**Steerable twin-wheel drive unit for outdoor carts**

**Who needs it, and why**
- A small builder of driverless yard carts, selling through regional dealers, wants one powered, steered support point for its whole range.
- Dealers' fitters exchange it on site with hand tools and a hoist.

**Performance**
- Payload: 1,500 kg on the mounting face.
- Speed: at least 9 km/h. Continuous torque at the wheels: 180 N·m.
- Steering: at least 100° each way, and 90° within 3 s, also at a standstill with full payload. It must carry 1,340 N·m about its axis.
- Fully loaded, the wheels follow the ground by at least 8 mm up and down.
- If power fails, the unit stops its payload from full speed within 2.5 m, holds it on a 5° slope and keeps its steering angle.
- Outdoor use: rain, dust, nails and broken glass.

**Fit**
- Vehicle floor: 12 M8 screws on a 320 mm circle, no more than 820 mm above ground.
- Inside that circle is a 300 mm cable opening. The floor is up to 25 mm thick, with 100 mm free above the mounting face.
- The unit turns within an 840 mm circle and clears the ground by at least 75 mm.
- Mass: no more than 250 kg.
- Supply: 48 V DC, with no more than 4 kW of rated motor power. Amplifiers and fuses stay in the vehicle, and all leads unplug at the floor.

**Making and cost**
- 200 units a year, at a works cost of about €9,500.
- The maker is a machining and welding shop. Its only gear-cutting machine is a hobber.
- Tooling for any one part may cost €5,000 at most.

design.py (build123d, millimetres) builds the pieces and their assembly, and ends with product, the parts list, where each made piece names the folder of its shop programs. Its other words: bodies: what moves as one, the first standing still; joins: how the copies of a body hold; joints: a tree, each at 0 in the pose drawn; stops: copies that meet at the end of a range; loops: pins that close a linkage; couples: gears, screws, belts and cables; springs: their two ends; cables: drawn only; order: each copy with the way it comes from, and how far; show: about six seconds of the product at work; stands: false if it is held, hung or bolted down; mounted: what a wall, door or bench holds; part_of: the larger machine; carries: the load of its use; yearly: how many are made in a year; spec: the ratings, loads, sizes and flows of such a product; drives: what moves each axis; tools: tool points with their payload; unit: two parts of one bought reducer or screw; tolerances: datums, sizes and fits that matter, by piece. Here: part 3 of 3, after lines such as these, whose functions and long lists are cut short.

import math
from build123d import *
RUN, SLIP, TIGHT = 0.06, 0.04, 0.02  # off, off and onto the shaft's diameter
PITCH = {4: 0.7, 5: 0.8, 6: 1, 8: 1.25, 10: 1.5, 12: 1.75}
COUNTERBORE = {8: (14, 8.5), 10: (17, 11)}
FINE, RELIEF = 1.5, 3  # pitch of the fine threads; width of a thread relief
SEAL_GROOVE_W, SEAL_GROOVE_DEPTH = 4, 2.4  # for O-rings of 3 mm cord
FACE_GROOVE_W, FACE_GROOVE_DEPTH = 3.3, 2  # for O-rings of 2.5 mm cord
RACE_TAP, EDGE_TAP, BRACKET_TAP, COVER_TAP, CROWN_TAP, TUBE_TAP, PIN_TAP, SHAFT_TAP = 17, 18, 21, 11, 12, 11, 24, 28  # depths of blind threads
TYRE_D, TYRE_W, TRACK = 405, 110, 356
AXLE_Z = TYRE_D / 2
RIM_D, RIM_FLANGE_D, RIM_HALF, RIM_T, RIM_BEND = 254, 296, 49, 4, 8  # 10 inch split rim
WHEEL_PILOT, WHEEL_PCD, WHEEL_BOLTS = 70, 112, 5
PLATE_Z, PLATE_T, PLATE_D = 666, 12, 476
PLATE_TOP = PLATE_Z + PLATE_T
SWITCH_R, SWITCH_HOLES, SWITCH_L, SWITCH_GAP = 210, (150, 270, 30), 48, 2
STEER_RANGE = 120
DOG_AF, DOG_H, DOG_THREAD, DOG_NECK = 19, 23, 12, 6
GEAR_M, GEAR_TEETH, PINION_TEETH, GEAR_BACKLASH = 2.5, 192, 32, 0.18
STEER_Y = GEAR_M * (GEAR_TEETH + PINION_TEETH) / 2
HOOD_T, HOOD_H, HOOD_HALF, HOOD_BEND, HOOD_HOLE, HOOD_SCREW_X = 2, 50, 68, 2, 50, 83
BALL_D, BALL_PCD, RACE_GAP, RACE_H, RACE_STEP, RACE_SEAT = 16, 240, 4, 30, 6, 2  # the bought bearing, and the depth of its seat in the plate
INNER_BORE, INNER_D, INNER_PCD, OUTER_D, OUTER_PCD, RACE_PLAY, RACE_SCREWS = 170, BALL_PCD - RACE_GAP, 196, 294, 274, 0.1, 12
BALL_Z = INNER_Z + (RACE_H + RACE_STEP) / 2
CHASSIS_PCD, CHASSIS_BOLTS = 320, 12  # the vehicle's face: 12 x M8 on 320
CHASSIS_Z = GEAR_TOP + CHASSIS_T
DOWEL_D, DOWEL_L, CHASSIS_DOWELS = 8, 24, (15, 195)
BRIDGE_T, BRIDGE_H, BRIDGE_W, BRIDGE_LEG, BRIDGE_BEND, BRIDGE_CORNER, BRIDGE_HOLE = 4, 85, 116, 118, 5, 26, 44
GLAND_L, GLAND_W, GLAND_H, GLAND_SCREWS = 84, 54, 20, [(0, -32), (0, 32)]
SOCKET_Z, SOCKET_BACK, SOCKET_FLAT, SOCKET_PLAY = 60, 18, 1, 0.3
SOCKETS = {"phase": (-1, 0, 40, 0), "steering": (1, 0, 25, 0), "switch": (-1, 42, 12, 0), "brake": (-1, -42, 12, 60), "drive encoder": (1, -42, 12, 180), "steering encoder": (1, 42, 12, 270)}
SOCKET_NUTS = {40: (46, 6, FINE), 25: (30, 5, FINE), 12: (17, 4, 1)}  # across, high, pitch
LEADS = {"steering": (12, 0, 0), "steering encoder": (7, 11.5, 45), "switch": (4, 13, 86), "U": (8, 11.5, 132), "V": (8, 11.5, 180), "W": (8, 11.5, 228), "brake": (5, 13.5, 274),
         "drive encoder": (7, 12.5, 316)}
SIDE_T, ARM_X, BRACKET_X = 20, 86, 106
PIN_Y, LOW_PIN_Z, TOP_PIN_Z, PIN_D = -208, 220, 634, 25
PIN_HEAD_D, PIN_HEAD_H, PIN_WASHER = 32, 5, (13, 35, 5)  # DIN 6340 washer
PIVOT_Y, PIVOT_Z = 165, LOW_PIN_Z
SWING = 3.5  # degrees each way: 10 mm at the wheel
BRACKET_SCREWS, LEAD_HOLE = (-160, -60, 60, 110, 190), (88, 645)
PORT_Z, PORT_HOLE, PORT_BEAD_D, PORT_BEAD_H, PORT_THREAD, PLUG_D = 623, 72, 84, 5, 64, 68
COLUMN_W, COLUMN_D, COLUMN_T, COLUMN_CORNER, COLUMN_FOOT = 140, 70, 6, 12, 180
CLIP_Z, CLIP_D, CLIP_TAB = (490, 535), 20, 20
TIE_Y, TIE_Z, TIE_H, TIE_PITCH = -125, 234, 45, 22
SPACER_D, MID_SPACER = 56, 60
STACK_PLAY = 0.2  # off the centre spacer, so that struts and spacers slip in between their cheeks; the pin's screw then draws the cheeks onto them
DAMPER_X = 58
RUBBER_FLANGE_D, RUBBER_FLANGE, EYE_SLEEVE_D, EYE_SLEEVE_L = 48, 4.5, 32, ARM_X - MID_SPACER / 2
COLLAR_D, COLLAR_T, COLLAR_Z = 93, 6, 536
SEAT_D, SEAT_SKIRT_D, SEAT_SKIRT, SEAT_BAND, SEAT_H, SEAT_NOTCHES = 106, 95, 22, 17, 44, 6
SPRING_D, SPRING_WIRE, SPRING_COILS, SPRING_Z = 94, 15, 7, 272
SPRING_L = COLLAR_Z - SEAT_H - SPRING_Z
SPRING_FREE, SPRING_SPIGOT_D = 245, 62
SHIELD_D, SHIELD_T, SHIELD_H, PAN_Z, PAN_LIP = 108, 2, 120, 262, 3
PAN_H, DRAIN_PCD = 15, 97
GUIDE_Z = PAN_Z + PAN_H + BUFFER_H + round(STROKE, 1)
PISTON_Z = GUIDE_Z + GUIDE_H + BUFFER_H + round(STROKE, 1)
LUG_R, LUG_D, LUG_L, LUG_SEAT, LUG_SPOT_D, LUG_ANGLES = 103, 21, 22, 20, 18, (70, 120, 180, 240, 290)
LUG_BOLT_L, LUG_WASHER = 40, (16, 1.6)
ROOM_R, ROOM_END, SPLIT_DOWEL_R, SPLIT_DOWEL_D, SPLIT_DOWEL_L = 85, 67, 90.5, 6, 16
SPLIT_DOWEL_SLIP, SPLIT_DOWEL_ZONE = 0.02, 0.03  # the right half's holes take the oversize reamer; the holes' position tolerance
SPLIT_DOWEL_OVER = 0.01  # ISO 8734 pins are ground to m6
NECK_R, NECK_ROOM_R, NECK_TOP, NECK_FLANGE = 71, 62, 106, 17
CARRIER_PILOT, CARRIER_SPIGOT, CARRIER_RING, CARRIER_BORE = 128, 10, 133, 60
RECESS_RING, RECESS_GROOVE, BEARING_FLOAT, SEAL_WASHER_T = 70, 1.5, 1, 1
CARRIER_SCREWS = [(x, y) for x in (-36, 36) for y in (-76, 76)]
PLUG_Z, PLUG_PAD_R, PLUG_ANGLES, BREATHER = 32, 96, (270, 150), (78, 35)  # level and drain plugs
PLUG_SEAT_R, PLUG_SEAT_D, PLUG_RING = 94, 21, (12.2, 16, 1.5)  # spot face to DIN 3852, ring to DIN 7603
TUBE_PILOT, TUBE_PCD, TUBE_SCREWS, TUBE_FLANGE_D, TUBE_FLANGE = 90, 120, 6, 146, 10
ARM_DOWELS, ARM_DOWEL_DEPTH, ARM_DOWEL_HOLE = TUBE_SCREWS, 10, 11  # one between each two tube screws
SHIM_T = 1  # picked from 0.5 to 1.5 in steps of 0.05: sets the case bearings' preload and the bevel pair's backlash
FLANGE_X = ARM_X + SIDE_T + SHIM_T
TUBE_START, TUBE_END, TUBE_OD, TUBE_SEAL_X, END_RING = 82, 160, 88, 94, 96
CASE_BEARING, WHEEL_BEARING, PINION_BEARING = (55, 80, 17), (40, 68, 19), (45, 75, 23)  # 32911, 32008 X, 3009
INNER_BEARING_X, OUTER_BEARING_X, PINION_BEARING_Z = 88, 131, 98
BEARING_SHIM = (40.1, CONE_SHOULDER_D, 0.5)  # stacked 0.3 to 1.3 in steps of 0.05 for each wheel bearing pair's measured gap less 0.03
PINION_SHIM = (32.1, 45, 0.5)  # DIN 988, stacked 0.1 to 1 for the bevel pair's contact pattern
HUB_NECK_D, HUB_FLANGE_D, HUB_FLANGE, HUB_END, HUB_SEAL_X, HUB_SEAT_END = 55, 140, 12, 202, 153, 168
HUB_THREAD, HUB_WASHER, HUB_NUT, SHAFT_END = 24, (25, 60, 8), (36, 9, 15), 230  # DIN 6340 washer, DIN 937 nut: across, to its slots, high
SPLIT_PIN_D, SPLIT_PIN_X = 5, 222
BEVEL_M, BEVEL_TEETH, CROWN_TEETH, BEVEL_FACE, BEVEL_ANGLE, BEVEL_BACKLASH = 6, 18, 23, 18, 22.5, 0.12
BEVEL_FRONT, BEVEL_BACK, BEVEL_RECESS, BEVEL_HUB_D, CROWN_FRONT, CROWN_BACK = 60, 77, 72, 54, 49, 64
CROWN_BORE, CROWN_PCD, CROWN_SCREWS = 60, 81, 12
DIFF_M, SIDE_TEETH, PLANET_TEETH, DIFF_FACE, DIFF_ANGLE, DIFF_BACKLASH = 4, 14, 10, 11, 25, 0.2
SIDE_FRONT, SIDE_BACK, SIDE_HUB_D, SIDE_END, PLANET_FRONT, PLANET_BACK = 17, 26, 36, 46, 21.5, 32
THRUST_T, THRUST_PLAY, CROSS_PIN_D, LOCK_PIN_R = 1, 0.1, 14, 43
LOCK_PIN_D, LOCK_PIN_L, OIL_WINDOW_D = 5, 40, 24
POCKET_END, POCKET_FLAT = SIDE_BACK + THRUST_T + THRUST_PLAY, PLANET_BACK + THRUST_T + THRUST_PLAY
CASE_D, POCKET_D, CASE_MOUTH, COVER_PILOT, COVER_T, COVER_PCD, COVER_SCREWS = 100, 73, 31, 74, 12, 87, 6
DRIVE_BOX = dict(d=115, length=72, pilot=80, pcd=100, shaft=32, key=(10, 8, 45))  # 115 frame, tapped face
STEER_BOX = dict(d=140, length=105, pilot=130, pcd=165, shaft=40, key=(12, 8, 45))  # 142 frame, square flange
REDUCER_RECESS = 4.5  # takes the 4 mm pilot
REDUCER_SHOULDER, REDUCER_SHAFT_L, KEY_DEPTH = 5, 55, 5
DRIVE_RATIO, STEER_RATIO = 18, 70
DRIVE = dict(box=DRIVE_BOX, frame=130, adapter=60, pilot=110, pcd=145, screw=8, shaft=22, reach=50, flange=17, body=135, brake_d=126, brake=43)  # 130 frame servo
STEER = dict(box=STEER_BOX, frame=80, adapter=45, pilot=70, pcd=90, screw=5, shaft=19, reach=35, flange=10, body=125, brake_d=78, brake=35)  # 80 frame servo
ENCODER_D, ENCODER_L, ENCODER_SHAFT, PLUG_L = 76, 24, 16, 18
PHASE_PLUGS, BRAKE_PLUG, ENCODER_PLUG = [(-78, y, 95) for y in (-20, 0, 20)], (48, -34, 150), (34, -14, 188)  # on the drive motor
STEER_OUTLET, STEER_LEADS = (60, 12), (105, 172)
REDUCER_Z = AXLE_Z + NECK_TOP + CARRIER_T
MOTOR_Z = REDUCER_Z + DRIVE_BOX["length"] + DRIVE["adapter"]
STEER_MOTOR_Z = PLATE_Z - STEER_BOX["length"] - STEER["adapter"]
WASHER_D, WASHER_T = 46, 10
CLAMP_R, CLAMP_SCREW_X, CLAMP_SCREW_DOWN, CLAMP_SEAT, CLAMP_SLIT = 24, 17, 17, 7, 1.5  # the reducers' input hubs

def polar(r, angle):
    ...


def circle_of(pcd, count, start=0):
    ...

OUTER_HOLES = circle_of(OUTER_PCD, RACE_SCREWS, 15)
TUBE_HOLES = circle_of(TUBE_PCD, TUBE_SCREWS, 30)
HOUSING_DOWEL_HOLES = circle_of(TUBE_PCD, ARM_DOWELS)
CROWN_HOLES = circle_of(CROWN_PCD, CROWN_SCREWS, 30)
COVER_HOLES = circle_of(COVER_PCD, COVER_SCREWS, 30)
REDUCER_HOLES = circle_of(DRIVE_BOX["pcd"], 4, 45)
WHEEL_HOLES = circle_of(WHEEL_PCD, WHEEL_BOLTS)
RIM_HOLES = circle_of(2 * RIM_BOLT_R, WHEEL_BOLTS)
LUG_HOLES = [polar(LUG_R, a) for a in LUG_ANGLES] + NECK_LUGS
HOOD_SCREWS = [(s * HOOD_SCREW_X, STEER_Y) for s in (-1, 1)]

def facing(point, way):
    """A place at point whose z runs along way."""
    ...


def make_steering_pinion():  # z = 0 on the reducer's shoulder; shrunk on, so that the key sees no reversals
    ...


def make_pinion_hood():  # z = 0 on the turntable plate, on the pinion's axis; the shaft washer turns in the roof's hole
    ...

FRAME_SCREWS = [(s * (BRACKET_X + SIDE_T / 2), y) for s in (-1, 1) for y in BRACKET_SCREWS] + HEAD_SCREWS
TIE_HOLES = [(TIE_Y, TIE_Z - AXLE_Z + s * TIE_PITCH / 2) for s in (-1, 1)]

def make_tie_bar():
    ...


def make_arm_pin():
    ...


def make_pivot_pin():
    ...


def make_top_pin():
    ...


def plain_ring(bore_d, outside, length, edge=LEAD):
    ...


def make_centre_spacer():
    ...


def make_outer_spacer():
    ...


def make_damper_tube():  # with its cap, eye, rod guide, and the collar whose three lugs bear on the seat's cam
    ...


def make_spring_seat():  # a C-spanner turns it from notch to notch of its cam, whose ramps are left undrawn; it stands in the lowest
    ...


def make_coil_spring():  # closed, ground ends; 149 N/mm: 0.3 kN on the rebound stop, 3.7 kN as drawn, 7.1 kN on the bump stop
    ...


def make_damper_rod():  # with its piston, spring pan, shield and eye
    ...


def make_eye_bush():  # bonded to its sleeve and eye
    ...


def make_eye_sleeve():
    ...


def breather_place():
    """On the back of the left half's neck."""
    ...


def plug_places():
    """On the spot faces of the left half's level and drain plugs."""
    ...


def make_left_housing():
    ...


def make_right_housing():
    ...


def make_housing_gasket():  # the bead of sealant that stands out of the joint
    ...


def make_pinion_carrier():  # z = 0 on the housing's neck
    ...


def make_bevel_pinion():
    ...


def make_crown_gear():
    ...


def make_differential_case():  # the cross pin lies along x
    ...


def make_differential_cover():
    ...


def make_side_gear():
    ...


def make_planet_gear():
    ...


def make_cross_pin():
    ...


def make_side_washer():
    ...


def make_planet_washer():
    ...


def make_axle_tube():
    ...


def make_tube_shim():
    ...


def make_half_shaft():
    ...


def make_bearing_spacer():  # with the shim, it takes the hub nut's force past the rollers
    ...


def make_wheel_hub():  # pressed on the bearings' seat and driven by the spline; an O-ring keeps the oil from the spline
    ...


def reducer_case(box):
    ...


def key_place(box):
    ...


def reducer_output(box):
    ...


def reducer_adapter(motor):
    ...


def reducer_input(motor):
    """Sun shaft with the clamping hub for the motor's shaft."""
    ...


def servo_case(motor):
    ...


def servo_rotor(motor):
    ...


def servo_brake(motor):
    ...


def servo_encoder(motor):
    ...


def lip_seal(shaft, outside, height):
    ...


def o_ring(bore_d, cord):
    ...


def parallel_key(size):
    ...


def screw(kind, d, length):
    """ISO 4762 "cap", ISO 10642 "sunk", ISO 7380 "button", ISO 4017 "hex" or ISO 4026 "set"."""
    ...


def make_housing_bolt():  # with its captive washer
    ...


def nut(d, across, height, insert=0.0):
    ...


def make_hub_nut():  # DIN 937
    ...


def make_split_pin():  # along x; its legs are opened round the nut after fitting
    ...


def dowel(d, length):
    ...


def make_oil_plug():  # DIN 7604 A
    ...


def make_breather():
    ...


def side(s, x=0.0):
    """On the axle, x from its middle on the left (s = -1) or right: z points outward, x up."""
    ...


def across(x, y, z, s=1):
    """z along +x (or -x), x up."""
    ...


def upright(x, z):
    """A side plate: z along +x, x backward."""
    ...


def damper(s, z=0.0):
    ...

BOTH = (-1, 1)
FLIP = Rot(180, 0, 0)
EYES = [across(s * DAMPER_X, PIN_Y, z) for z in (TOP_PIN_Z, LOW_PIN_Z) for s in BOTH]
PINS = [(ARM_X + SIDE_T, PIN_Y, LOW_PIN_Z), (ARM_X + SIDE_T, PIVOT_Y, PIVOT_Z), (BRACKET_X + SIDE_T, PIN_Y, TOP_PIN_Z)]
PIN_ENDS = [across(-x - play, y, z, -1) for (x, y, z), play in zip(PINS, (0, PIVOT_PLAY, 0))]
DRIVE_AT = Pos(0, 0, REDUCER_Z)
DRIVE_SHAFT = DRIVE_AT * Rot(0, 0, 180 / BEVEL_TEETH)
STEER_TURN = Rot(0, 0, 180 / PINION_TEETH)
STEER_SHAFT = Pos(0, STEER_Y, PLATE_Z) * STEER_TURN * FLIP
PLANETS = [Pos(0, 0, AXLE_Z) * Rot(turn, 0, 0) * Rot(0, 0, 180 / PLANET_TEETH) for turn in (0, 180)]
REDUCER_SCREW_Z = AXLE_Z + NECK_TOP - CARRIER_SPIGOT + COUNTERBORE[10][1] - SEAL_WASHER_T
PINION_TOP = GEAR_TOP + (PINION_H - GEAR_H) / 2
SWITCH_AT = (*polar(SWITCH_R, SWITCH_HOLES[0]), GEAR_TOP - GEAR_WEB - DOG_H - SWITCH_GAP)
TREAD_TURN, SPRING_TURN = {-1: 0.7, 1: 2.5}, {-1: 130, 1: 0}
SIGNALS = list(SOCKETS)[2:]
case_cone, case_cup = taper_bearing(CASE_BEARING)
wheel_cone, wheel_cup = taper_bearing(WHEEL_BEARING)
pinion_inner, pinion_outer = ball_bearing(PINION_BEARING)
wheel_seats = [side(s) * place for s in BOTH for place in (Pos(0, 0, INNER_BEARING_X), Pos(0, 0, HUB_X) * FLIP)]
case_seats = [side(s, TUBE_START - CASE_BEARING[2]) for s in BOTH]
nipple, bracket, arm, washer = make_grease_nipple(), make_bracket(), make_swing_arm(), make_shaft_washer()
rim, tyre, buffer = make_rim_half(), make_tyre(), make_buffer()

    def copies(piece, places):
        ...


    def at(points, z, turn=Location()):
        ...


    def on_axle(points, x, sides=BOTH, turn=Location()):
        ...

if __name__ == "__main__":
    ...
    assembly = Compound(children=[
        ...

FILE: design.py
        Pos(0, STEER_Y, PLATE_TOP) * make_pinion_hood(),  # Pinion hood-1
        *copies(screw("cap", 6, 12), at(HOOD_SCREWS, PLATE_TOP + HOOD_T)),  # Hood screw
        Pos(0, STEER_Y, PLATE_Z + REDUCER_SHOULDER) * STEER_TURN * make_steering_pinion(),  # Steering pinion-1
        STEER_SHAFT * key_place(STEER_BOX) * parallel_key(STEER_BOX["key"]),  # Steering key-1
        DRIVE_SHAFT * key_place(DRIVE_BOX) * parallel_key(DRIVE_BOX["key"]),  # Pinion key-1
        *copies(washer, [Pos(0, STEER_Y, PINION_TOP), Pos(0, 0, AXLE_Z + BEVEL_RECESS) * FLIP]),  # Shaft washer
        *copies(screw("sunk", 12, 35), [Pos(0, STEER_Y, PINION_TOP + WASHER_T), Pos(0, 0, AXLE_Z + BEVEL_RECESS - WASHER_T) * FLIP]),  # Shaft screw

        *copies(arm, [upright(x, AXLE_Z) for x in (-ARM_X - SIDE_T, ARM_X)]),  # Swing arm
        *copies(dowel(DOWEL_D, DOWEL_L), on_axle(HOUSING_DOWEL_HOLES, ARM_X - ARM_DOWEL_DEPTH)),  # Arm dowel
        Pos(0, TIE_Y, TIE_Z) * Rot(90, 0, 0) * make_tie_bar(),  # Tie bar-1
        *copies(screw("cap", 10, 35), [across(s * (ARM_X + SIDE_T), y, AXLE_Z + z, s) for s in BOTH for y, z in TIE_HOLES]),  # Tie screw
        across(*PINS[0]) * make_arm_pin(),  # Arm pin-1
        across(*PINS[1]) * make_pivot_pin(),  # Pivot pin-1
        across(*PINS[2]) * make_top_pin(),  # Top pin-1
        *copies(plain_ring(*PIN_WASHER), PIN_ENDS),  # Pin washer
        *copies(screw("button", 12, 25), [place * Pos(0, 0, PIN_WASHER[2]) for place in PIN_ENDS]),  # Pin screw
        *copies(screw("set", 8, 20), [facing((s * (ARM_X + SIDE_T / 2), PIVOT_Y + (PIN_D - RUN) / 2 + 20, PIVOT_Z), (0, 1, 0)) for s in BOTH]),  # Pivot set screw
        *copies(make_centre_spacer(), [across((STACK_PLAY - MID_SPACER) / 2, PIN_Y, z) for z in (LOW_PIN_Z, TOP_PIN_Z)]),  # Centre spacer
        *copies(make_outer_spacer(), [across(s * BRACKET_X, PIN_Y, TOP_PIN_Z, -s) for s in BOTH]),  # Outer spacer

        *copies(make_eye_bush(), EYES),  # Eye bush
        *copies(make_eye_sleeve(), [place * Pos(0, 0, -EYE_SLEEVE_L / 2) for place in EYES]),  # Eye sleeve
        *copies(make_damper_tube(), [damper(s) for s in BOTH]),  # Damper tube
        *copies(make_spring_seat(), [damper(s, COLLAR_Z - SEAT_H) for s in BOTH]),  # Spring seat
        *copies(make_coil_spring(), [damper(s, SPRING_Z) * Rot(0, 0, SPRING_TURN[s]) for s in BOTH]),  # Coil spring
        *copies(make_damper_rod(), [damper(s) for s in BOTH]),  # Damper rod
        *copies(buffer, [damper(s, PAN_Z + PAN_H) for s in BOTH] + [damper(s, PISTON_Z) * FLIP for s in BOTH]),  # Buffer

        side(-1) * make_left_housing(),  # Left housing-1
        side(1) * make_right_housing(),  # Right housing-1
        side(1) * make_housing_gasket(),  # Housing gasket-1
        *copies(make_housing_bolt(), on_axle(LUG_HOLES, LUG_SEAT + LUG_WASHER[1], [1])),  # Housing bolt
        *copies(dowel(SPLIT_DOWEL_D + SPLIT_DOWEL_OVER, SPLIT_DOWEL_L), on_axle([(0, -SPLIT_DOWEL_R), (0, SPLIT_DOWEL_R)], -SPLIT_DOWEL_L / 2, [1])),  # Housing dowel
        *copies(plain_ring(*PLUG_RING, 0), [side(-1) * place for place in plug_places()]),  # Plug ring
        *copies(make_oil_plug(), [side(-1) * place * Pos(0, 0, PLUG_RING[2]) for place in plug_places()]),  # Oil plug
        side(-1) * breather_place() * make_breather(),  # Breather-1
        Pos(0, 0, AXLE_Z + NECK_TOP) * make_pinion_carrier(),  # Pinion carrier-1
        Pos(0, 0, AXLE_Z + NECK_TOP + 1) * o_ring(CARRIER_RING, 2.5),  # Carrier O-ring-1
        *copies(screw("cap", 10, 40), at(CARRIER_SCREWS, REDUCER_Z)),  # Carrier screw
        Pos(0, 0, REDUCER_Z - REDUCER_RECESS - RECESS_GROOVE + 1) * o_ring(RECESS_RING, 2.5),  # Reducer O-ring-1
        *copies(plain_ring(10.2, 16, SEAL_WASHER_T, 0), at(REDUCER_HOLES, REDUCER_SCREW_Z)),  # Sealing washer
        *copies(screw("cap", 10, 40), at(REDUCER_HOLES, REDUCER_SCREW_Z, FLIP)),  # Drive reducer screw
        Pos(0, 0, AXLE_Z + PINION_BEARING_Z) * pinion_inner,  # Pinion bearing inner-1
        Pos(0, 0, AXLE_Z + PINION_BEARING_Z) * pinion_outer,  # Pinion bearing outer-1
        Pos(0, 0, REDUCER_Z - REDUCER_SHOULDER) * FLIP * plain_ring(*PINION_SHIM, 0),  # Pinion shim-1
        DRIVE_AT * reducer_case(DRIVE_BOX),  # Drive reducer-1
        DRIVE_AT * reducer_adapter(DRIVE),  # Drive adapter-1
        DRIVE_SHAFT * reducer_output(DRIVE_BOX),  # Drive output-1
        DRIVE_AT * reducer_input(DRIVE),  # Drive input-1
        Pos(0, 0, MOTOR_Z) * servo_case(DRIVE),  # Drive motor-1
        Pos(0, 0, MOTOR_Z) * servo_brake(DRIVE),  # Drive brake-1
        Pos(0, 0, MOTOR_Z) * servo_encoder(DRIVE),  # Drive encoder-1
        Pos(0, 0, MOTOR_Z) * servo_rotor(DRIVE),  # Drive rotor-1
        *copies(screw("cap", 8, 30), at(circle_of(DRIVE["pcd"], 4, 45), MOTOR_Z + DRIVE["flange"])),  # Drive motor screw

        Pos(0, 0, AXLE_Z) * Rot(0, 0, 180 / BEVEL_TEETH) * make_bevel_pinion(),  # Bevel pinion-1
        side(1) * make_crown_gear(),  # Crown gear-1
        *copies(screw("cap", 8, 16), on_axle(CROWN_HOLES, CROWN_BACK - COUNTERBORE[8][1], [1])),  # Crown screw
        side(1) * make_differential_case(),  # Differential case-1
        side(-1) * make_differential_cover(),  # Differential cover-1
        *copies(screw("cap", 6, 20), on_axle(COVER_HOLES, CASE_MOUTH + COVER_T, [-1])),  # Cover screw
        Pos(0, 0, AXLE_Z) * make_cross_pin(),  # Cross pin-1
        side(1) * Pos(LOCK_PIN_R, 0, 0.5 - CASE_MOUTH) * dowel(LOCK_PIN_D, LOCK_PIN_L),  # Lock pin-1
        *copies(make_planet_gear(), PLANETS),  # Planet gear
        *copies(make_planet_washer(), [place * Pos(0, 0, POCKET_FLAT - THRUST_T) for place in PLANETS]),  # Planet washer
        *copies(make_side_gear(), [side(s) for s in BOTH]),  # Side gear
        *copies(make_side_washer(), [side(s, POCKET_END - THRUST_T) for s in BOTH]),  # Side washer
        *copies(case_cone, case_seats),  # Case bearing cone
        *copies(case_cup, case_seats),  # Case bearing cup

        *copies(make_axle_tube(), [side(s) for s in BOTH]),  # Axle tube
        *copies(make_tube_shim(), [side(s, FLANGE_X - SHIM_T) for s in BOTH]),  # Tube shim

        *copies(screw("cap", 8, 40), on_axle(TUBE_HOLES, FLANGE_X + TUBE_FLANGE)),  # Tube screw
        *copies(o_ring(END_RING, 2.5), [side(s, ARM_X - 1) for s in BOTH]),  # Housing O-ring
        *copies(o_ring(85, 3), [side(s, TUBE_SEAL_X + SEAL_GROOVE_W / 2) for s in BOTH]),  # Tube O-ring
        *copies(wheel_cone, wheel_seats),  # Wheel bearing cone
        *copies(wheel_cup, wheel_seats),  # Wheel bearing cup
        *copies(make_bearing_spacer(), [side(s, INNER_BEARING_X + WHEEL_BEARING[2]) for s in BOTH]),  # Bearing spacer
        *copies(plain_ring(*BEARING_SHIM, 0), [side(s, OUTER_BEARING_X - BEARING_SHIM[2]) for s in BOTH]),  # Bearing shim
        *copies(lip_seal(HUB_NECK_D, WHEEL_BEARING[1], 8), [side(s, TUBE_END - 0.5) * FLIP for s in BOTH]),  # Hub seal
        *copies(make_half_shaft(), [side(s) for s in BOTH]),  # Half shaft
        *copies(make_wheel_hub(), [side(s) for s in BOTH]),  # Wheel hub
        *copies(o_ring(WHEEL_BEARING[0] - 0.5, 2.5), [side(s, HUB_SEAL_X + FACE_GROOVE_W / 2) for s in BOTH]),  # Hub O-ring
        *copies(plain_ring(*HUB_WASHER), [side(s, HUB_END) for s in BOTH]),  # Hub washer
        *copies(make_hub_nut(), [side(s, HUB_END + HUB_WASHER[2]) for s in BOTH]),  # Hub nut
        *copies(make_split_pin(), [side(s, SPLIT_PIN_X) for s in BOTH]),  # Split pin
        *copies(rim, [side(s, TRACK / 2) * turn for s in BOTH for turn in (FLIP, Location())]),  # Rim half
        *copies(tyre, [side(s, TRACK / 2) * Rot(0, 0, -TREAD_TURN[s]) for s in BOTH]),  # Tyre
        *copies(screw("hex", 8, 20), on_axle(RIM_HOLES, TRACK / 2 - RIM_T, turn=FLIP)),  # Rim bolt
        *copies(nut(8, 13, 6.8, 2.4), on_axle(RIM_HOLES, TRACK / 2 + RIM_T)),  # Rim nut
        *copies(screw("hex", 12, 20), on_axle(WHEEL_HOLES, TRACK / 2 + RIM_T)),  # Wheel bolt
    ])


def each(name, count, first=1):
    return [f"{name}-{k}" for k in range(first, first + count)]


def made(name, material, finish, **more):
    return {name: {"folder": name.lower().replace(" ", "_"), "material": material, "finish": finish, **more}}


def bought(name, what, finish=None, **more):
    return {name: {"bought": what, **({"finish": finish} if finish else {}), **more}}


def thread(male, d, pitch, start, end):
    return {"male": male, "d": d, "pitch": pitch, "from": list(start), "to": list(end)}


def coaxial(male, d, pitch, z0, z1):
    return [thread(male, d, pitch, (0, 0, z0), (0, 0, z1))]


def reducer_pieces(name, motor, what, grams):
    top = motor["box"]["length"] + motor["adapter"]
    face = {"threads": [thread(False, 10, PITCH[10], (x, y, 0), (x, y, 18)) for x, y in REDUCER_HOLES]} if motor is DRIVE else {}
    return {**bought(f"{name} reducer", what, "#77726e steel", material="steel", grams=grams[0], **face),
            **bought(f"{name} adapter", what, "aluminium", material="aluminium", grams=grams[1],
                     threads=[thread(False, motor["screw"], PITCH[motor["screw"]], (x, y, top), (x, y, top - 2 * motor["screw"])) for x, y in circle_of(motor["pcd"], 4, 45)]),
            **bought(f"{name} output", what, "steel", material="steel", grams=grams[2], threads=coaxial(False, 12, PITCH[12], -REDUCER_SHAFT_L, SHAFT_TAP - REDUCER_SHAFT_L)),
            **bought(f"{name} input", what, "steel", material="steel", grams=grams[3],
                     threads=[thread(False, 6, PITCH[6], *((CLAMP_SCREW_X, y, top - CLAMP_SCREW_DOWN) for y in (-CLAMP_SLIT / 2, -14)))])}


def socket_piece(name, what, finish, grams):
    d = SOCKETS[name][2]
    return bought(f"{name.capitalize()} socket", what, finish, material="brass", grams=grams, threads=coaxial(True, d, SOCKET_NUTS[d][2], 0, -SOCKET_BACK))


def lock_nut(name, d):
    across_flats, height, pitch = SOCKET_NUTS[d]
    return bought(name, f"lock nut M{d}x{pitch}, {across_flats} across, {height} high", "chrome", material="brass", threads=coaxial(False, d, pitch, 0, height))


S355, S235, C45, ALLOY, CASE_STEEL = "structural steel S355", "mild steel S235", "steel C45", "alloy steel 42CrMo4", "case-hardening steel 16MnCr5"
ALUMINIUM, BRONZE, IRON = "aluminium 6061-T6", "phosphor bronze", "ductile iron"
BLACK, GREY, OXIDE, ZINC, RUBBER = "#17191f paint", "#7c7c7a paint", "blackened steel", "zinc steel", "black rubber"
DRIVE_MOTOR = "servo motor 130 frame 48 V 3 kW 3000 rpm IP65, with 24 V 32 N m spring brake for emergency stops of 10 kJ, and encoder"
STEER_MOTOR = "servo motor 80 frame 48 V 1 kW 3000 rpm IP65, with 24 V 4 N m spring brake and batteryless multi-turn absolute encoder"
DRIVE_REDUCER = f"planetary reducer 115 frame, two stages, {DRIVE_RATIO}:1, shaft 32, 260 N m rated, 780 N m in an emergency stop"
STEER_REDUCER = f"planetary reducer 142 frame, two stages, {STEER_RATIO}:1, shaft 40 on taper rollers, 500 N m rated, 14 kN radial"
SLEWING = "four-point slewing bearing 170x294x36 without teeth, sealed and preloaded, 150 kN axial, 8 kN m"
STRUT = (f"cab spring strut, valved twin-tube damper with wiper, {TOP_PIN_Z - LOW_PIN_Z} between eyes, 46 stroke, five-step preload cam, "
         f"spring 149 N/mm of {SPRING_WIRE} wire, {SPRING_FREE} free")
CASE_TAPER, WHEEL_TAPER, PINION_BALL = "taper roller bearing 32911 55x80x17", "taper roller bearing 32008 X 40x68x19", "double-row angular ball bearing 3009-2RS 45x75x23"

pieces = {}
for entry in [
    made("Ring gear", C45, OXIDE), made("Chassis plate", S355, BLACK),
    made("Switch dog", C45, OXIDE, threads=coaxial(True, 8, PITCH[8], -RELIEF, -DOG_THREAD)), made("Stop block", S355, OXIDE), made("Socket bridge", S235, BLACK),
    made("Turntable plate", S355, BLACK, threads=[thread(False, 12, 1, (*polar(SWITCH_R, a), 0), (*polar(SWITCH_R, a), PLATE_T)) for a in SWITCH_HOLES]),
    made("Bracket", S355, BLACK), made("Cross plate", S355, BLACK),
    made("Port collar", S355, BLACK, threads=coaxial(False, PORT_THREAD, FINE, 2, -12)), made("Port plug", ALUMINIUM, "aluminium", threads=coaxial(True, PORT_THREAD, FINE, -RELIEF, -14)),
    made("Column", S355, BLACK), made("Column head", S355, BLACK), made("Pivot sleeve", S355, BLACK), made("Pivot bush", BRONZE, "bronze"),
    made("Steering pinion", C45, OXIDE), made("Shaft washer", S355, ZINC), made("Pinion hood", S235, BLACK),
    made("Swing arm", S355, BLACK), made("Tie bar", S355, BLACK), made("Arm pin", ALLOY, ZINC), made("Pivot pin", ALLOY, ZINC), made("Top pin", ALLOY, ZINC),
    made("Centre spacer", ALUMINIUM, "aluminium"), made("Outer spacer", ALUMINIUM, "aluminium"),
    made("Left housing", IRON, "#0e0f11 paint"), made("Right housing", IRON, "#0e0f11 paint"), made("Pinion carrier", ALUMINIUM, "aluminium"),
    made("Bevel pinion", CASE_STEEL, "steel"), made("Crown gear", CASE_STEEL, "steel"), made("Differential case", C45, "steel"), made("Differential cover", C45, "steel"),
    made("Cross pin", CASE_STEEL, "steel"), made("Planet gear", CASE_STEEL, "steel"), made("Side gear", CASE_STEEL, "steel"), made("Planet washer", BRONZE, "bronze"), made("Side washer", BRONZE, "bronze"),
    made("Axle tube", C45, OXIDE), made("Tube shim", "steel DC01", OXIDE), made("Bearing spacer", S355, "steel"),
    made("Half shaft", ALLOY, "steel", threads=coaxial(True, HUB_THREAD, FINE, HUB_END - 2 + RELIEF, SHAFT_END)), made("Wheel hub", C45, OXIDE), made("Rim half", S355, "#5d5a52 paint"),

    bought("Tyre", "solid rubber tyre 405 x 110 for a 10 inch split rim, 1000 kg", "#3c3c3e rubber", material="rubber NR", grams=8800),
    bought("Damper tube", STRUT, GREY, material="steel"), bought("Damper rod", STRUT, GREY, material="steel"), bought("Spring seat", STRUT, GREY, material=IRON),
    bought("Coil spring", STRUT, GREY, material="spring steel"), bought("Eye sleeve", STRUT, OXIDE, material="steel"),
    bought("Eye bush", STRUT, RUBBER, material="rubber NR"), bought("Buffer", STRUT, RUBBER, material="rubber NBR"),
    bought("Inner race", SLEWING, "steel", material="steel", grams=5200),
    bought("Outer race", SLEWING, "steel", material="steel", grams=4700, threads=[thread(False, 8, PITCH[8], (x, y, RACE_H), (x, y, RACE_H - RACE_TAP)) for x, y in OUTER_HOLES]),
    reducer_pieces("Drive", DRIVE, DRIVE_REDUCER, (3600, 2100, 2200, 450)), reducer_pieces("Steering", STEER, STEER_REDUCER, (8800, 1150, 5700, 350)),
    bought("Drive motor", DRIVE_MOTOR, "#101216 paint", material="aluminium", grams=7400), bought("Drive rotor", DRIVE_MOTOR, "steel", material="steel", grams=3000),
    bought("Drive brake", DRIVE_MOTOR, "#101216 paint", material="steel", grams=3200), bought("Drive encoder", DRIVE_MOTOR, "#101216 paint", material="aluminium", grams=300),
    bought("Steering motor", STEER_MOTOR, "#101216 paint", material="aluminium", grams=2400), bought("Steering rotor", STEER_MOTOR, "steel", material="steel", grams=1000),
    bought("Steering brake", STEER_MOTOR, "#101216 paint", material="steel", grams=800), bought("Steering encoder", STEER_MOTOR, "#101216 paint", material="aluminium", grams=250),
    bought("Case bearing cone", CASE_TAPER, "steel", material="steel", grams=190), bought("Case bearing cup", CASE_TAPER, "steel", material="steel", grams=80),
    bought("Wheel bearing cone", WHEEL_TAPER, "steel", material="steel", grams=190), bought("Wheel bearing cup", WHEEL_TAPER, "steel", material="steel", grams=85),
    bought("Pinion bearing inner", PINION_BALL, "steel", material="steel", grams=170), bought("Pinion bearing outer", PINION_BALL, "steel", material="steel", grams=150),
    bought("Hub seal", "shaft lip seal 55x68x8 NBR", RUBBER, material="rubber NBR"), bought("Hub O-ring", "ORING 39.5x2.5"),
    bought("Housing gasket", "oil-proof RTV silicone flange sealant, formed in place", "#dfe3cf rubber", material="silicone"),
    bought("Carrier O-ring", f"ORING {CARRIER_RING}x2.5"), bought("Housing O-ring", f"ORING {END_RING}x2.5"), bought("Tube O-ring", "ORING 85x3"), bought("Reducer O-ring", f"ORING {RECESS_RING}x2.5"),
    bought("Sealing washer", "copper sealing ring DIN 7603 A 10x16x1", "copper", material="copper"), bought("Plug ring", "copper sealing ring DIN 7603 A 12x16x1.5", "copper", material="copper"),
    bought("Grease nipple", "grease nipple DIN 71412 A M6x1", ZINC, material="steel", threads=coaxial(True, 6, 1, 0, -5.5)),
    bought("Adapter plug", "blanking plug for an 11 mm hole", RUBBER, material="rubber NBR"), bought("Grommet", "sleeve grommet 4 x 11 x 21", RUBBER, material="rubber NBR"),
    bought("Bearing shim", "shim ring for a bearing's inner ring 40x46x0.5", "steel", material="steel"), bought("Pinion shim", "shim ring DIN 988 32x45x0.5", "steel", material="steel"),
    bought("Pinion key", "parallel key DIN 6885 A 10x8x45", "steel", material="steel"), bought("Steering key", "parallel key DIN 6885 A 12x8x45", "steel", material="steel"),
    bought("Oil plug", "screw plug DIN 7604 A M12x1.5", ZINC, material="steel", threads=coaxial(True, 12, FINE, 0, -9)),
    bought("Breather", "gearbox breather M8x1", "brass", material="brass", threads=coaxial(True, 8, 1, 0, -7)),
    bought("Limit switch", "inductive proximity switch M12x1 NPN normally closed 24 V, 4 mm", "chrome", material="brass", grams=30, threads=coaxial(True, 12, 1, 0, 12 - SWITCH_L)),
    bought("Cable tie", "cable tie 3.5 mm", "white plastic", material="PA6", flexible=True), bought("Cable clip", "rubber-lined cable P-clip 20 mm", ZINC, material="steel"),
    bought("Lead gland", "split cable gland with strain relief, insert for eight leads", "black plastic", material="PA6"),
    socket_piece("phase", "keyed panel socket M40x1.5 3 poles 60 V 100 A, 250 A for 10 s", "chrome", 260), socket_piece("steering", "keyed panel socket M25x1.5 4 + 2 poles 60 V 30 A, 60 A for 10 s", "chrome", 90),
    socket_piece("switch", "panel socket M12x1 B-coded 5 poles 60 V 4 A", "chrome", 15), socket_piece("brake", "panel socket M12x1 T-coded 4 poles 60 V 12 A", "chrome", 15),
    socket_piece("drive encoder", "panel socket M12x1 A-coded 8 poles 30 V 2 A", "chrome", 15), socket_piece("steering encoder", "panel socket M12x1 X-coded 8 poles 50 V 0.5 A", "chrome", 15),
    lock_nut("Phase socket nut", 40), lock_nut("Steering socket nut", 25), lock_nut("Signal socket nut", 12), lock_nut("Switch nut", 12),
    # Socket cap screws are class 12.9, countersunk ones 10.9, the others 8.8 or better. Every screw without a lock nut is set in thread-locker.
    # The M10 screws whose heads bear on the aluminium carrier are tightened to 45 N m only.
    bought("Stop screw", "ISO4762 M10x20"), bought("Outer race screw", "ISO4762 M8x30"), bought("Inner race screw", "ISO4762 M8x40"), bought("Bridge screw", "ISO4762 M6x16"), bought("Frame screw", "ISO10642 M10x30"),
    bought("Bracket screw", "ISO4762 M10x35", OXIDE), bought("Clip screw", "ISO4762 M5x10"), bought("Steering motor screw", "ISO4762 M5x18"), bought("Steering reducer screw", "ISO4762 M10x25"),
    bought("Gland screw", "ISO4762 M6x25"), bought("Hood screw", "ISO4762 M6x12"), bought("Pin screw", "button head screw ISO 7380 M12x25 10.9", ZINC, material="steel", threads=coaxial(True, 12, PITCH[12], 0, -25)),
    bought("Clamp screw", "ISO4762 M6x18"), bought("Shaft screw", "ISO10642 M12x35"), bought("Tie screw", "ISO4762 M10x35", OXIDE), bought("Pivot set screw", "ISO4026 M8x20"),
    bought("Housing bolt", f"hexagon screw with captive washer ISO 10644 M8x{LUG_BOLT_L} 10.9", OXIDE, material="steel", threads=coaxial(True, 8, PITCH[8], -LUG_WASHER[1], -LUG_BOLT_L)),
    bought("Carrier screw", "ISO4762 M10x40"), bought("Drive reducer screw", "ISO4762 M10x40"), bought("Drive motor screw", "ISO4762 M8x30"), bought("Crown screw", "ISO4762 M8x16"),
    bought("Cover screw", "ISO4762 M6x20"), bought("Tube screw", "ISO4762 M8x40", OXIDE), bought("Rim bolt", "ISO4017 M8x20"), bought("Wheel bolt", "ISO4017 M12x20"),
    bought("Gear dowel", "ISO2338 8x24"), bought("Arm dowel", "ISO2338 8x24"), bought("Housing dowel", "hardened dowel pin ISO 8734 6 m6 x 16", "steel", material="steel"), bought("Lock pin", "ISO2338 5x40"),
    bought("Hub nut", "castle nut DIN 937 M24x1.5", ZINC, material="steel", threads=coaxial(False, HUB_THREAD, FINE, 0, HUB_NUT[2])), bought("Rim nut", "ISO7040 M8"),
    bought("Split pin", "split pin ISO 1234 5x40", ZINC, material="steel", set=True),
    bought("Pin washer", "hardened washer DIN 6340 13x35x5", ZINC, material="steel"), bought("Hub washer", "hardened washer DIN 6340 25x60x8", ZINC, material="steel"),
]:
    pieces.update(entry)


def one(*names, k=1):
    return [f"{name}-{k}" for name in names]


def damper_body(k):
    return one("Damper tube", "Eye bush", "Spring seat", "Coil spring", k=k)


def damper_rod(k):
    return one("Damper rod", "Buffer", k=k) + one("Buffer", "Eye bush", k=k + 2)


def arm_dowels(k):
    return each("Arm dowel", ARM_DOWELS, ARM_DOWELS * (k - 1) + 1)


def wheel(k):
    return (one("Side gear", "Half shaft", "Bearing spacer", "Bearing shim", "Wheel hub", "Hub O-ring", "Hub washer", "Hub nut", "Split pin", "Tyre", k=k)
            + each("Wheel bearing cone", 2, 2 * k - 1) + each("Rim half", 2, 2 * k - 1)
            + [copy for name in ("Rim bolt", "Rim nut", "Wheel bolt") for copy in each(name, WHEEL_BOLTS, WHEEL_BOLTS * (k - 1) + 1)])


bodies = {
    "fixed ring": ["Chassis plate-1", "Ring gear-1", "Outer race-1"],
    "turntable": one("Turntable plate", "Cross plate", "Port collar", "Port plug", "Column head", "Column", "Pivot sleeve", "Limit switch", "Switch nut", "Cable tie", "Grommet", "Adapter plug", "Top pin",
                     "Steering reducer", "Steering adapter", "Steering motor", "Steering brake", "Steering encoder", "Inner race", "Pinion hood")
    + each("Stop screw", 2, 5) + each("Grease nipple", 3) + each("Hood screw", 2) + each("Eye sleeve", 2)
    + ["Stop block-3", "Pin washer-3", "Pin screw-3", "Centre spacer-2"] + each("Inner race screw", RACE_SCREWS) + each("Bracket", 2) + each("Pivot bush", 2)
    + each("Frame screw", len(FRAME_SCREWS)) + each("Bracket screw", 8) + each("Cable clip", 2) + each("Clip screw", 2) + each("Steering motor screw", 4) + each("Steering reducer screw", 4) + each("Outer spacer", 2),
    "steering pinion": one("Steering pinion", "Steering output", "Steering key", "Shaft washer", "Shaft screw"),
    "steering rotor": one("Steering rotor", "Steering input", "Clamp screw"),
    "axle": one("Left housing", "Right housing", "Housing gasket", "Breather", "Tie bar", "Centre spacer", "Pinion carrier", "Carrier O-ring", "Pinion bearing outer", "Arm pin", "Pivot pin",
                "Drive reducer", "Drive adapter", "Drive motor", "Drive brake", "Drive encoder", "Reducer O-ring") + ["Adapter plug-2"] + each("Eye sleeve", 2, 3)
    + [copy for name in ("Swing arm", "Pin washer", "Pin screw", "Pivot set screw", "Housing dowel", "Oil plug", "Plug ring",
                         "Case bearing cup", "Axle tube", "Tube shim", "Housing O-ring", "Tube O-ring", "Hub seal") for copy in each(name, 2)]
    + [copy for name in ("Tie screw", "Carrier screw", "Drive reducer screw", "Sealing washer", "Drive motor screw", "Wheel bearing cup") for copy in each(name, 4)] + each("Housing bolt", len(LUG_HOLES)) + each("Tube screw", 2 * TUBE_SCREWS)
    + each("Arm dowel", 2 * ARM_DOWELS),
    "left damper": damper_body(1), "right damper": damper_body(2), "left rod": damper_rod(1), "right rod": damper_rod(2),
    "bevel pinion": one("Bevel pinion", "Drive output", "Pinion bearing inner", "Pinion key", "Pinion shim") + one("Shaft washer", "Shaft screw", k=2),
    "drive rotor": one("Drive rotor", "Drive input") + ["Clamp screw-2"],
    "differential case": one("Differential case", "Differential cover", "Crown gear", "Cross pin", "Lock pin") + each("Crown screw", CROWN_SCREWS) + each("Cover screw", COVER_SCREWS)
    + each("Planet washer", 2) + each("Side washer", 2) + each("Case bearing cone", 2),
    "upper planet": ["Planet gear-1"], "lower planet": ["Planet gear-2"], "left wheel": wheel(1), "right wheel": wheel(2),
}

joins = [["Port collar-1", "Cross plate-1", "weld"], ["Column-1", "Column head-1", "weld"], ["Pivot sleeve-1", "Column-1", "weld"],  # MAG fillets; under the one at its head, the column is bevelled by hand and welded through
         ["Lock pin-1", "Differential case-1", "press"], ["Case bearing cone-1", "Differential cover-1", "press"], ["Case bearing cone-2", "Differential case-1", "press"],
         ["Pinion bearing inner-1", "Bevel pinion-1", "press"], ["Cable tie-1", "Limit switch-1", "tie"], ["Steering pinion-1", "Steering output-1", "press"],
         ["Housing gasket-1", "Left housing-1", "glue"], ["Housing gasket-1", "Right housing-1", "glue"],
         ["Grommet-1", "Bracket-1", "press"], ["Adapter plug-1", "Steering adapter-1", "press"], ["Adapter plug-2", "Drive adapter-1", "press"],
         ["Drive rotor-1", "Drive input-1", "clamp"], ["Steering rotor-1", "Steering input-1", "clamp"]]
for k in (1, 2):
    joins += [[f"Pivot bush-{k}", "Pivot sleeve-1", "press"], [f"Hub seal-{k}", f"Axle tube-{k}", "press"], [f"Wheel hub-{k}", f"Half shaft-{k}", "press"],
              [f"Gear dowel-{k}", "Ring gear-1", "press"], [f"Housing dowel-{k}", "Left housing-1", "press"]]
    joins += [[pin, ("Left housing-1", "Right housing-1")[k - 1], "press"] for pin in arm_dowels(k)]
    for n in (0, 1):
        joins += [[f"Buffer-{k + 2 * n}", f"Damper rod-{k}", "press"], [f"Tyre-{k}", f"Rim half-{2 * k - n}", "press"], [f"Wheel bearing cone-{2 * k - n}", f"Half shaft-{k}", "press"], [f"Wheel bearing cup-{2 * k - n}", f"Axle tube-{k}", "press"]]

X, Y, Z = [1, 0, 0], [0, 1, 0], [0, 0, 1]
LEFT, FRONT, BELOW = [-1, 0, 0], [0, -1, 0], [0, 0, -1]
AXLE = [0, 0, AXLE_Z]


def hinge(name, on, moves, at, axis, **more):
    return {"name": name, "type": "hinge", "on": on, "moves": moves, "at": at, "axis": axis, **more}


joints = [
    hinge("steering", "fixed ring", "turntable", [0, 0, BALL_Z], Z, range=[-STEER_RANGE, STEER_RANGE]),
    hinge("steering pinion", "turntable", "steering pinion", [0, STEER_Y, PLATE_Z], Z),
    hinge("steering rotor", "turntable", "steering rotor", [0, STEER_Y, STEER_MOTOR_Z], Z),
    hinge("suspension", "turntable", "axle", [0, PIVOT_Y, PIVOT_Z], LEFT, range=[-SWING, SWING]),
    hinge("drive", "axle", "differential case", AXLE, X),
    hinge("bevel pinion", "axle", "bevel pinion", [0, 0, REDUCER_Z], Z),
    hinge("drive rotor", "axle", "drive rotor", [0, 0, MOTOR_Z], Z),
    hinge("differential", "differential case", "left wheel", [-SIDE_END, 0, AXLE_Z], X),
    hinge("upper planet", "differential case", "upper planet", [0, 0, AXLE_Z + PLANET_BACK], Z),
    hinge("lower planet", "differential case", "lower planet", [0, 0, AXLE_Z - PLANET_BACK], BELOW),
    hinge("right wheel", "differential case", "right wheel", [SIDE_END, 0, AXLE_Z], X),
]
HANDS = (("left", -1, 1), ("right", 1, 2))
for hand, s, k in HANDS:
    joints += [hinge(f"{hand} damper eye", "turntable", f"{hand} damper", [s * DAMPER_X, PIN_Y, TOP_PIN_Z], X),
               {"name": f"{hand} damper stroke", "type": "slide", "on": f"{hand} damper", "moves": f"{hand} rod", "at": [s * DAMPER_X, PIN_Y, GUIDE_Z], "axis": Z}]


def put(copies, way=None, travel=40):
    return {"put": [copies] if isinstance(copies, str) else copies, **({"from": way, "travel": travel} if way else {})}


def group(name, *steps):
    return {"group": name, "steps": list(steps)}


def tube_group(k, out, inward):
    bearings = [one("Wheel bearing cone", "Wheel bearing cup", k=n) for n in (2 * k - 1, 2 * k)]
    return group(f"axle tube {k}", put(f"Axle tube-{k}"), put(bearings[0], inward, 30), put(f"Bearing spacer-{k}", out, 60), put(f"Bearing shim-{k}", out, 40),
                 put(bearings[1], out, 35), put(f"Hub seal-{k}", out, 15), put(f"Half shaft-{k}", inward, 160), put(f"Tube O-ring-{k}", inward, 85))


def axle_end_steps(k, out, inward):
    return [put(arm_dowels(k), out, 15), put(f"Housing O-ring-{k}", out, 10), put(f"Swing arm-{k}", out, 20), put(f"Tube shim-{k}", out, 10), put(f"@axle tube {k}", out, 100),
            put(each("Tube screw", TUBE_SCREWS, TUBE_SCREWS * (k - 1) + 1), out, 55), group(f"hub {k}", put(f"Wheel hub-{k}"), put(f"Hub O-ring-{k}", inward, 10)),
            put(f"@hub {k}", out, 90), put(f"Hub washer-{k}", out, 40), put(f"Hub nut-{k}", out, 35), put(f"Split pin-{k}", Z, 50)]


def wheel_steps(k, out, inward):
    first = WHEEL_BOLTS * (k - 1) + 1
    return [group(f"wheel {k}", put(f"Tyre-{k}"), put(f"Rim half-{2 * k - 1}", inward, 65), put(f"Rim half-{2 * k}", out, 65), put(each("Rim bolt", WHEEL_BOLTS, first), inward, 30), put(each("Rim nut", WHEEL_BOLTS, first), out, 20)),
            put(f"@wheel {k}", out, 110), put(each("Wheel bolt", WHEEL_BOLTS, first), out, 30)]


def pin_steps(pin, k):
    return [put(pin, X, 270), put(f"Pin washer-{k}", LEFT, 15), put(f"Pin screw-{k}", LEFT, 30)]


order = [
    group("differential", put("Differential case-1"), put("Side washer-2", LEFT, 65), put("Side gear-2", LEFT, 85), put(each("Planet washer", 2), LEFT, 55), put(each("Planet gear", 2), LEFT, 60),
          put("Cross pin-1", Z, 100), put("Lock pin-1", LEFT, 45), put("Side gear-1", LEFT, 30), put("Side washer-1", LEFT, 30), put("Differential cover-1", LEFT, 30), put(each("Cover screw", COVER_SCREWS), LEFT, 25),
          put("Crown gear-1", X, 45), put(each("Crown screw", CROWN_SCREWS), X, 25),
          put(one("Case bearing cone", "Case bearing cup"), LEFT, 25), put(one("Case bearing cone", "Case bearing cup", k=2), X, 25)),
    tube_group(1, LEFT, X), tube_group(2, X, LEFT),
    group("drive reducer", put(one("Drive reducer", "Drive adapter", "Drive output", "Drive input")), put("Pinion shim-1", BELOW, 60), put("Pinion key-1", [*polar(1, 180 / BEVEL_TEETH), 0], 10)),
    group("bevel pinion", put("Bevel pinion-1"), put(one("Pinion bearing inner", "Pinion bearing outer"), Z, 35)),  # pressed on by its inner ring
    group("drive stack", put("Pinion carrier-1"), put("Reducer O-ring-1", Z, 15), put("@drive reducer", Z, 65), put(each("Sealing washer", 4), BELOW, 20), put(each("Drive reducer screw", 4), BELOW, 55),
          put("@bevel pinion", BELOW, 60), put("Shaft washer-2", BELOW, 30), put("Shaft screw-2", BELOW, 45), put("Carrier O-ring-1", BELOW, 60),
          put(one("Drive motor", "Drive brake", "Drive encoder", "Drive rotor"), Z, 60), put(each("Drive motor screw", 4), Z, 40), put("Clamp screw-2", Y, 85), put("Adapter plug-2", Y, 15)),
    put("Left housing-1"), put(each("Housing dowel", 2), X, 15), put("@differential", X, 100), put("Right housing-1", X, 95), put(each("Housing bolt", len(LUG_HOLES)), X, 50),
    {"put": ["Housing gasket-1"], "in_place": "poured"},
    *[put(f"{name}-{k + 1}", [0, *polar(1, 90 - angle)], 15) for k, angle in enumerate(PLUG_ANGLES) for name in ("Plug ring", "Oil plug")],
    put("Breather-1", [-math.sin(math.radians(BREATHER[1])), math.cos(math.radians(BREATHER[1])), 0], 15),
    put("@drive stack", Z, 65), put(each("Carrier screw", 4), Z, 50),
    *axle_end_steps(1, LEFT, X), put("Tie bar-1", FRONT, 130), put(each("Tie screw", 2), LEFT, 45), *axle_end_steps(2, X, LEFT), put(each("Tie screw", 2, 3), X, 45),

    group("column", put("Column-1"), put("Pivot sleeve-1", X, 170), put("Column head-1", Z, 20), put("Pivot bush-1", LEFT, 40), put("Pivot bush-2", X, 40), put("Grease nipple-3", BELOW, 25),
          put(each("Cable clip", 2), X, 15), put(each("Clip screw", 2), X, 20)),
    group("cross plate", put("Cross plate-1"), put("Port collar-1", FRONT, 20), put("Port plug-1", FRONT, 25)),
    group("steering drive", put(one("Steering reducer", "Steering adapter", "Steering output", "Steering input")), put("Steering key-1", [*polar(1, 180 / PINION_TEETH), 0], 10),
          put("Steering pinion-1", Z, 60), put("Shaft washer-1", Z, 10), put("Shaft screw-1", Z, 35),
          put(one("Steering motor", "Steering brake", "Steering encoder", "Steering rotor"), BELOW, 45), put(each("Steering motor screw", 4), BELOW, 200), put("Clamp screw-1", Y, 80), put("Adapter plug-1", Y, 15)),
    group("gear", put("Ring gear-1"), put(each("Switch dog", 2), BELOW, 40), put(each("Stop block", 2), BELOW, 30), put(each("Stop screw", 4), BELOW, 40), put(each("Gear dowel", 2), Z, 20)),
    group("bridge", put("Socket bridge-1"), put("Lead gland-1", Z, 10), put(each("Gland screw", 2), Z, 30),
          *[put(f"{name.capitalize()} socket-1", [s, 0, 0], 25) for name, (s, *rest) in SOCKETS.items()], put("Phase socket nut-1", X, 20), put("Steering socket nut-1", LEFT, 20),
          *[put(f"Signal socket nut-{k + 1}", [-SOCKETS[name][0], 0, 0], 20) for k, name in enumerate(SIGNALS)]),
    group("turntable", put("Turntable plate-1"), put("@column", BELOW, 20), put("@cross plate", BELOW, 20), put("Bracket-1", LEFT, 20), put("Bracket-2", X, 20),
          put(each("Frame screw", len(FRAME_SCREWS)), Z, 40), put(each("Bracket screw", 4), LEFT, 45), put(each("Bracket screw", 4, 5), X, 45),
          put("Stop block-3", Z, 20), put(each("Stop screw", 2, 5), Z, 30), put(one("Inner race", "Outer race"), Z, 20), put(each("Inner race screw", RACE_SCREWS), Z, 55),
          put(each("Grease nipple", 2), BELOW, 15), put("Grommet-1", LEFT, 25), put("@gear", Z, 45), put("Chassis plate-1", Z, 20), put(each("Outer race screw", RACE_SCREWS), Z, 45),
          put("Pinion hood-1", Z, 60), put(each("Hood screw", 2), Z, 25),
          put("@steering drive", BELOW, 80), put(each("Steering reducer screw", 4), BELOW, 35),
          put("Limit switch-1", BELOW, 30), put("Switch nut-1", BELOW, 40), put("Cable tie-1", BELOW, 20), put("@bridge", Z, 15), put(each("Bridge screw", 4), Z, 25)),
    put("@turntable", Z, 520), *pin_steps("Pivot pin-1", 2), put(each("Pivot set screw", 2), Y, 25),

    *[put(damper_body(k) + damper_rod(k) + [f"Eye sleeve-{n}" for n in (k, k + 2)], FRONT, 120) for k in (1, 2)], put(each("Centre spacer", 2), FRONT, 80), put(each("Outer spacer", 2), FRONT, 80),
    *pin_steps("Arm pin-1", 1), *pin_steps("Top pin-1", 3), *wheel_steps(1, LEFT, X), *wheel_steps(2, X, LEFT),
]


def up_to_socket(lead, socket, angle, off=(0, 0)):
    """Through the turntable's bore at that angle, over the encoder into the gland on the steering axis, and on to the back of a socket."""
    (x, y), (s, socket_y), (u, v) = polar(*LEADS[lead][1:]), SOCKETS[socket][:2], polar(1, angle)
    gland = CHASSIS_Z + BRIDGE_T
    return [["turntable", [BORE_PASS[0] * u, BORE_PASS[0] * v, BORE_PASS[1]], [-1.4 * u, -1.4 * v, 1]], ["fixed ring", [x, y, gland], Z], ["fixed ring", [x, y, gland + GLAND_H], Z],
            ["fixed ring", [x + s * 39, (3 * y + socket_y + off[0]) / 4, CHASSIS_Z + SOCKET_Z + 3], [s, (socket_y + off[0] - y) / 50, 0]],
            ["fixed ring", [s * (BRIDGE_LEG + BRIDGE_T - SOCKET_BACK), socket_y + off[0], CHASSIS_Z + SOCKET_Z + off[1]], [s, 0, 0]]]


def hanging_loop(x, down, up, z):
    """Down at y = down, up again at y = up. The loop pays out the 60 mm that a lead needs at either end of the steering."""
    return [["axle", [x, down, z], BELOW], ["axle", [x, (down + up) / 2, z - abs(up - down) / 2], Y if up > down else FRONT], ["axle", [x, up, z], Z]]


def phase_lead(lead, plug, up, angle, pole):
    x, y, z = plug
    return [["axle", [x, y, MOTOR_Z + z - PLUG_L], BELOW]] + hanging_loop(x, y, up, LOOP_Z) + [["axle", [x - 3, up - 12, LOOP_Z + 80], [0, -0.45, 1]]] + up_to_socket(lead, "phase", angle, pole)


def side_lead(lead, plug, bend, up, angle):
    """From the brake's or the encoder's plug, down beside the motor."""
    x, y, z = plug[0] + PLUG_L, plug[1], MOTOR_Z + plug[2]
    return ([["axle", [x, y, z], X], ["axle", [x + bend, y, z - bend], BELOW]] + hanging_loop(x + bend, y, up, LOOP_Z + 30)
            + [["axle", [x + bend - 6, up + 6, LOOP_Z + 95], [-0.2, 0.25, 1]]] + up_to_socket(lead, lead, angle))


def steering_lead(lead, plug, off, riser, angle):
    """From the motor's plug, up the column through both clips, then in a slack wave to the bore; off: outside the clips' middle, riser: the y at which it turns up."""
    x, y, z, top = COLUMN_W / 2 + CLIP_D / 2 + 1 + off, PIVOT_Y - CLIP_TAB / 2, STEER_MOTOR_Z - plug, CLIP_Z[1] + 8
    return [["turntable", [STEER_OUTLET[0], STEER_Y - STEER_OUTLET[1], z], FRONT], ["turntable", [x, y + 45, z], FRONT], ["turntable", [x, y, z + 45], Z], ["turntable", [x, y, top], Z],
            ["turntable", [x + 3, y - 42, top + 42], FRONT], ["turntable", [x + 4, riser + 42, top + 30], FRONT], ["turntable", [x + 3, riser, top + 72], Z]] + up_to_socket(lead, lead, angle)


# Rails, all from the vehicle, behind its fuses and main contactor. Its stop button drops the brake rail, so that both brakes close, and opens the contactor and both safe-torque-off inputs.
# A 5 A converter beside the amplifiers makes the 24 V from the 48 V.
#   48 V, 73 A (180 A peak), 100 A fuse: drive servo amplifier - phase socket - three 16 mm2 leads, wired into the terminal box - drive motor
#   48 V, 27 A (55 A peak), 40 A fuse: steering servo amplifier - steering socket - four 4 mm2 cores of the steering lead - steering motor
#   24 V, 2 A: the drive amplifier's brake output - brake socket - 2 x 0.75 mm2 lead - drive brake
#   24 V, 0.5 A: the steering amplifier's brake output - steering socket - the 0.75 mm2 pair of the steering lead - steering brake
#   5 V, 0.3 A: each amplifier's encoder input - its own encoder socket - shielded lead - drive encoder, steering encoder
#   24 V, 0.2 A: the vehicle controller's over-travel input - switch socket - three-core lead - limit switch, normally closed.
#     Open, it stops the steering; the multi-turn encoder tells which end it is, and the controller then allows only the way back. Open within the range, it means a broken wire.
# The leads are torsion cable for 360 degrees a metre. The gland holds them on the steering axis, and below it they hang free for 350 mm or more
LOOP_Z, BORE_PASS = 510, (44, 686)
PHASE_RISERS, PHASE_ANGLES, PHASE_POLES = (94, 82, 70), (156, 173, 190), ((10, -5), (0, 9), (-10, -5))
sx, sy, sz = SWITCH_AT
cables = [
    *[{"d": LEADS[way[0]][0], "finish": "#d8641c rubber", "through": phase_lead(*way)} for way in zip("UVW", PHASE_PLUGS, PHASE_RISERS, PHASE_ANGLES, PHASE_POLES)],
    {"d": LEADS["brake"][0], "finish": RUBBER, "through": side_lead("brake", BRAKE_PLUG, 22, -82, 312)},
    {"d": LEADS["drive encoder"][0], "finish": "#2f7d4a rubber", "through": side_lead("drive encoder", ENCODER_PLUG, 24, -66, 328)},
    {"d": LEADS["steering"][0], "finish": RUBBER, "through": steering_lead("steering", STEER_LEADS[0], -3.8, 4, 2)},
    {"d": LEADS["steering encoder"][0], "finish": RUBBER, "through": steering_lead("steering encoder", STEER_LEADS[1], 6.2, 22, 26)},
    {"d": LEADS["switch"][0], "finish": "#a9adab rubber", "through": [
        ["turntable", [sx, sy, sz - SWITCH_L], BELOW], ["turntable", [sx - 4, sy - 14, sz - SWITCH_L - 15], [-0.2, -1, 0]], ["turntable", [sx - 6, sy - 28, sz - SWITCH_L], Z],
        ["turntable", [sx + 16, sy - 20, PLATE_Z - 8], [1, 0.1, 0]], ["turntable", [-BRACKET_X - SIDE_T - 4, *LEAD_HOLE], X], ["turntable", [4 - BRACKET_X, *LEAD_HOLE], X],
        ["turntable", [-84, 108, 610], BELOW], ["turntable", [-84, 110, 550], BELOW], ["turntable", [-66, 110, 532], X], ["turntable", [-48, 108, 550], Z],
        ["turntable", [-56, 96, 625], [-0.1, -0.5, 1]]] + up_to_socket("switch", "switch", 138)},
]

HALVES = ("Left housing", "Right housing")
product = {
    "name": "Steerable twin-wheel drive module",
    "yearly": 200,
    "pieces": pieces,
    "bodies": bodies,
    "joins": joins,
    "joints": joints,
    "loops": [{"between": [f"{hand} rod", "axle"], "at": [s * DAMPER_X, PIN_Y, LOW_PIN_Z], "axis": X} for hand, s, k in HANDS],
    # The steering's range is the controller's, by the multi-turn encoder. The limit switch backs it up, and the stop blocks meet OVERRUN beyond it.
    "stops": [{"joint": "suspension", "at": SWING, "between": ["Buffer-1", "Damper tube-1"]}, {"joint": "suspension", "at": -SWING, "between": ["Buffer-3", "Damper tube-1"]}],

    "couples": [
        {"follows": "steering pinion", "drive": "steering", "ratio": GEAR_TEETH / PINION_TEETH, "between": ["Steering pinion-1", "Ring gear-1"]},
        {"follows": "steering rotor", "drive": "steering pinion", "ratio": STEER_RATIO, "between": ["Steering input-1", "Steering output-1"], "unit": True},
        {"follows": "bevel pinion", "drive": "drive", "ratio": -CROWN_TEETH / BEVEL_TEETH, "between": ["Bevel pinion-1", "Crown gear-1"]},
        {"follows": "drive rotor", "drive": "bevel pinion", "ratio": DRIVE_RATIO, "between": ["Drive input-1", "Drive output-1"], "unit": True},
        {"follows": "upper planet", "drive": "differential", "ratio": SIDE_TEETH / PLANET_TEETH, "between": ["Planet gear-1", "Side gear-1"]},
        {"follows": "lower planet", "drive": "differential", "ratio": SIDE_TEETH / PLANET_TEETH, "between": ["Planet gear-2", "Side gear-1"]},
        {"follows": "right wheel", "drive": "upper planet", "ratio": -PLANET_TEETH / SIDE_TEETH, "between": ["Side gear-2", "Planet gear-1"]},
    ],
    "springs": [{"copy": f"Coil spring-{k}", "from": [f"{hand} rod", [s * DAMPER_X, PIN_Y, SPRING_Z]], "to": [f"{hand} damper", [s * DAMPER_X, PIN_Y, SPRING_Z + SPRING_L]]} for hand, s, k in HANDS],
    # The drive's brake gives 736 N m at the wheels: it stops 1700 kg from 10 km/h in 1.8 m, and holds it on 6 degrees twice over. The steering's holds 1680 N m.
    "drives": [
        {"joint": "steering", "by": ["Steering motor-1", "Steering rotor-1"], "rated": 1220, "peak": 2400, "speed": 43, "brake": True},
        {"joint": "drive", "by": ["Drive motor-1", "Drive rotor-1"], "rated": 180, "peak": 450, "speed": 783, "brake": True},
    ],
    # The dowel holes of the housing's split are blind, so their places are held closely; the others are reamed through their mates.
    "tolerances": {**{half: {"features": [{"at": [0, s * SPLIT_DOWEL_R, SPLIT_DOWEL_L / 4], "size": "H7", "position": SPLIT_DOWEL_ZONE} for s in BOTH]} for half in HALVES},
                   "together": [["Ring gear", "Chassis plate"], *[["Swing arm", half] for half in HALVES]]},
    "cables": cables,
    "order": order,
    "show": [{"move": {"drive": 360}, "seconds": 1.3, "steady": True}, {"move": {"suspension": SWING, "drive": 500}, "seconds": 0.5, "steady": True},
             {"move": {"suspension": 0, "drive": 640}, "seconds": 0.5, "steady": True},
             {"move": {"steering": STEER_RANGE, "differential": STEER_RANGE * TRACK / TYRE_D}, "seconds": 1.6}, {"move": {"drive": 900}, "seconds": 0.9, "steady": True},
             {"move": {"steering": 0, "differential": 0}, "seconds": 1.6}],
    "stands": False,
    "mounted": ["Chassis plate-1"],
    "part_of": "automated guided vehicle",
    "tools": [{"on": "Chassis plate-1", "at": [0, 0, CHASSIS_Z], "payload_kg": 1500}],
    "carries": [{"on": ["Tyre-1", "Tyre-2"], "newtons": 14700, "way": Z}],
    "spec": {"grams": 200000,
             "volts": 48, "watts": 4000, "mates": [["Chassis plate-1", f"PCD {CHASSIS_PCD}"]],
             "loads": [{"joint": "steering", "newton_metres": 1340}, {"joint": "drive", "newton_metres": 180}]},
}
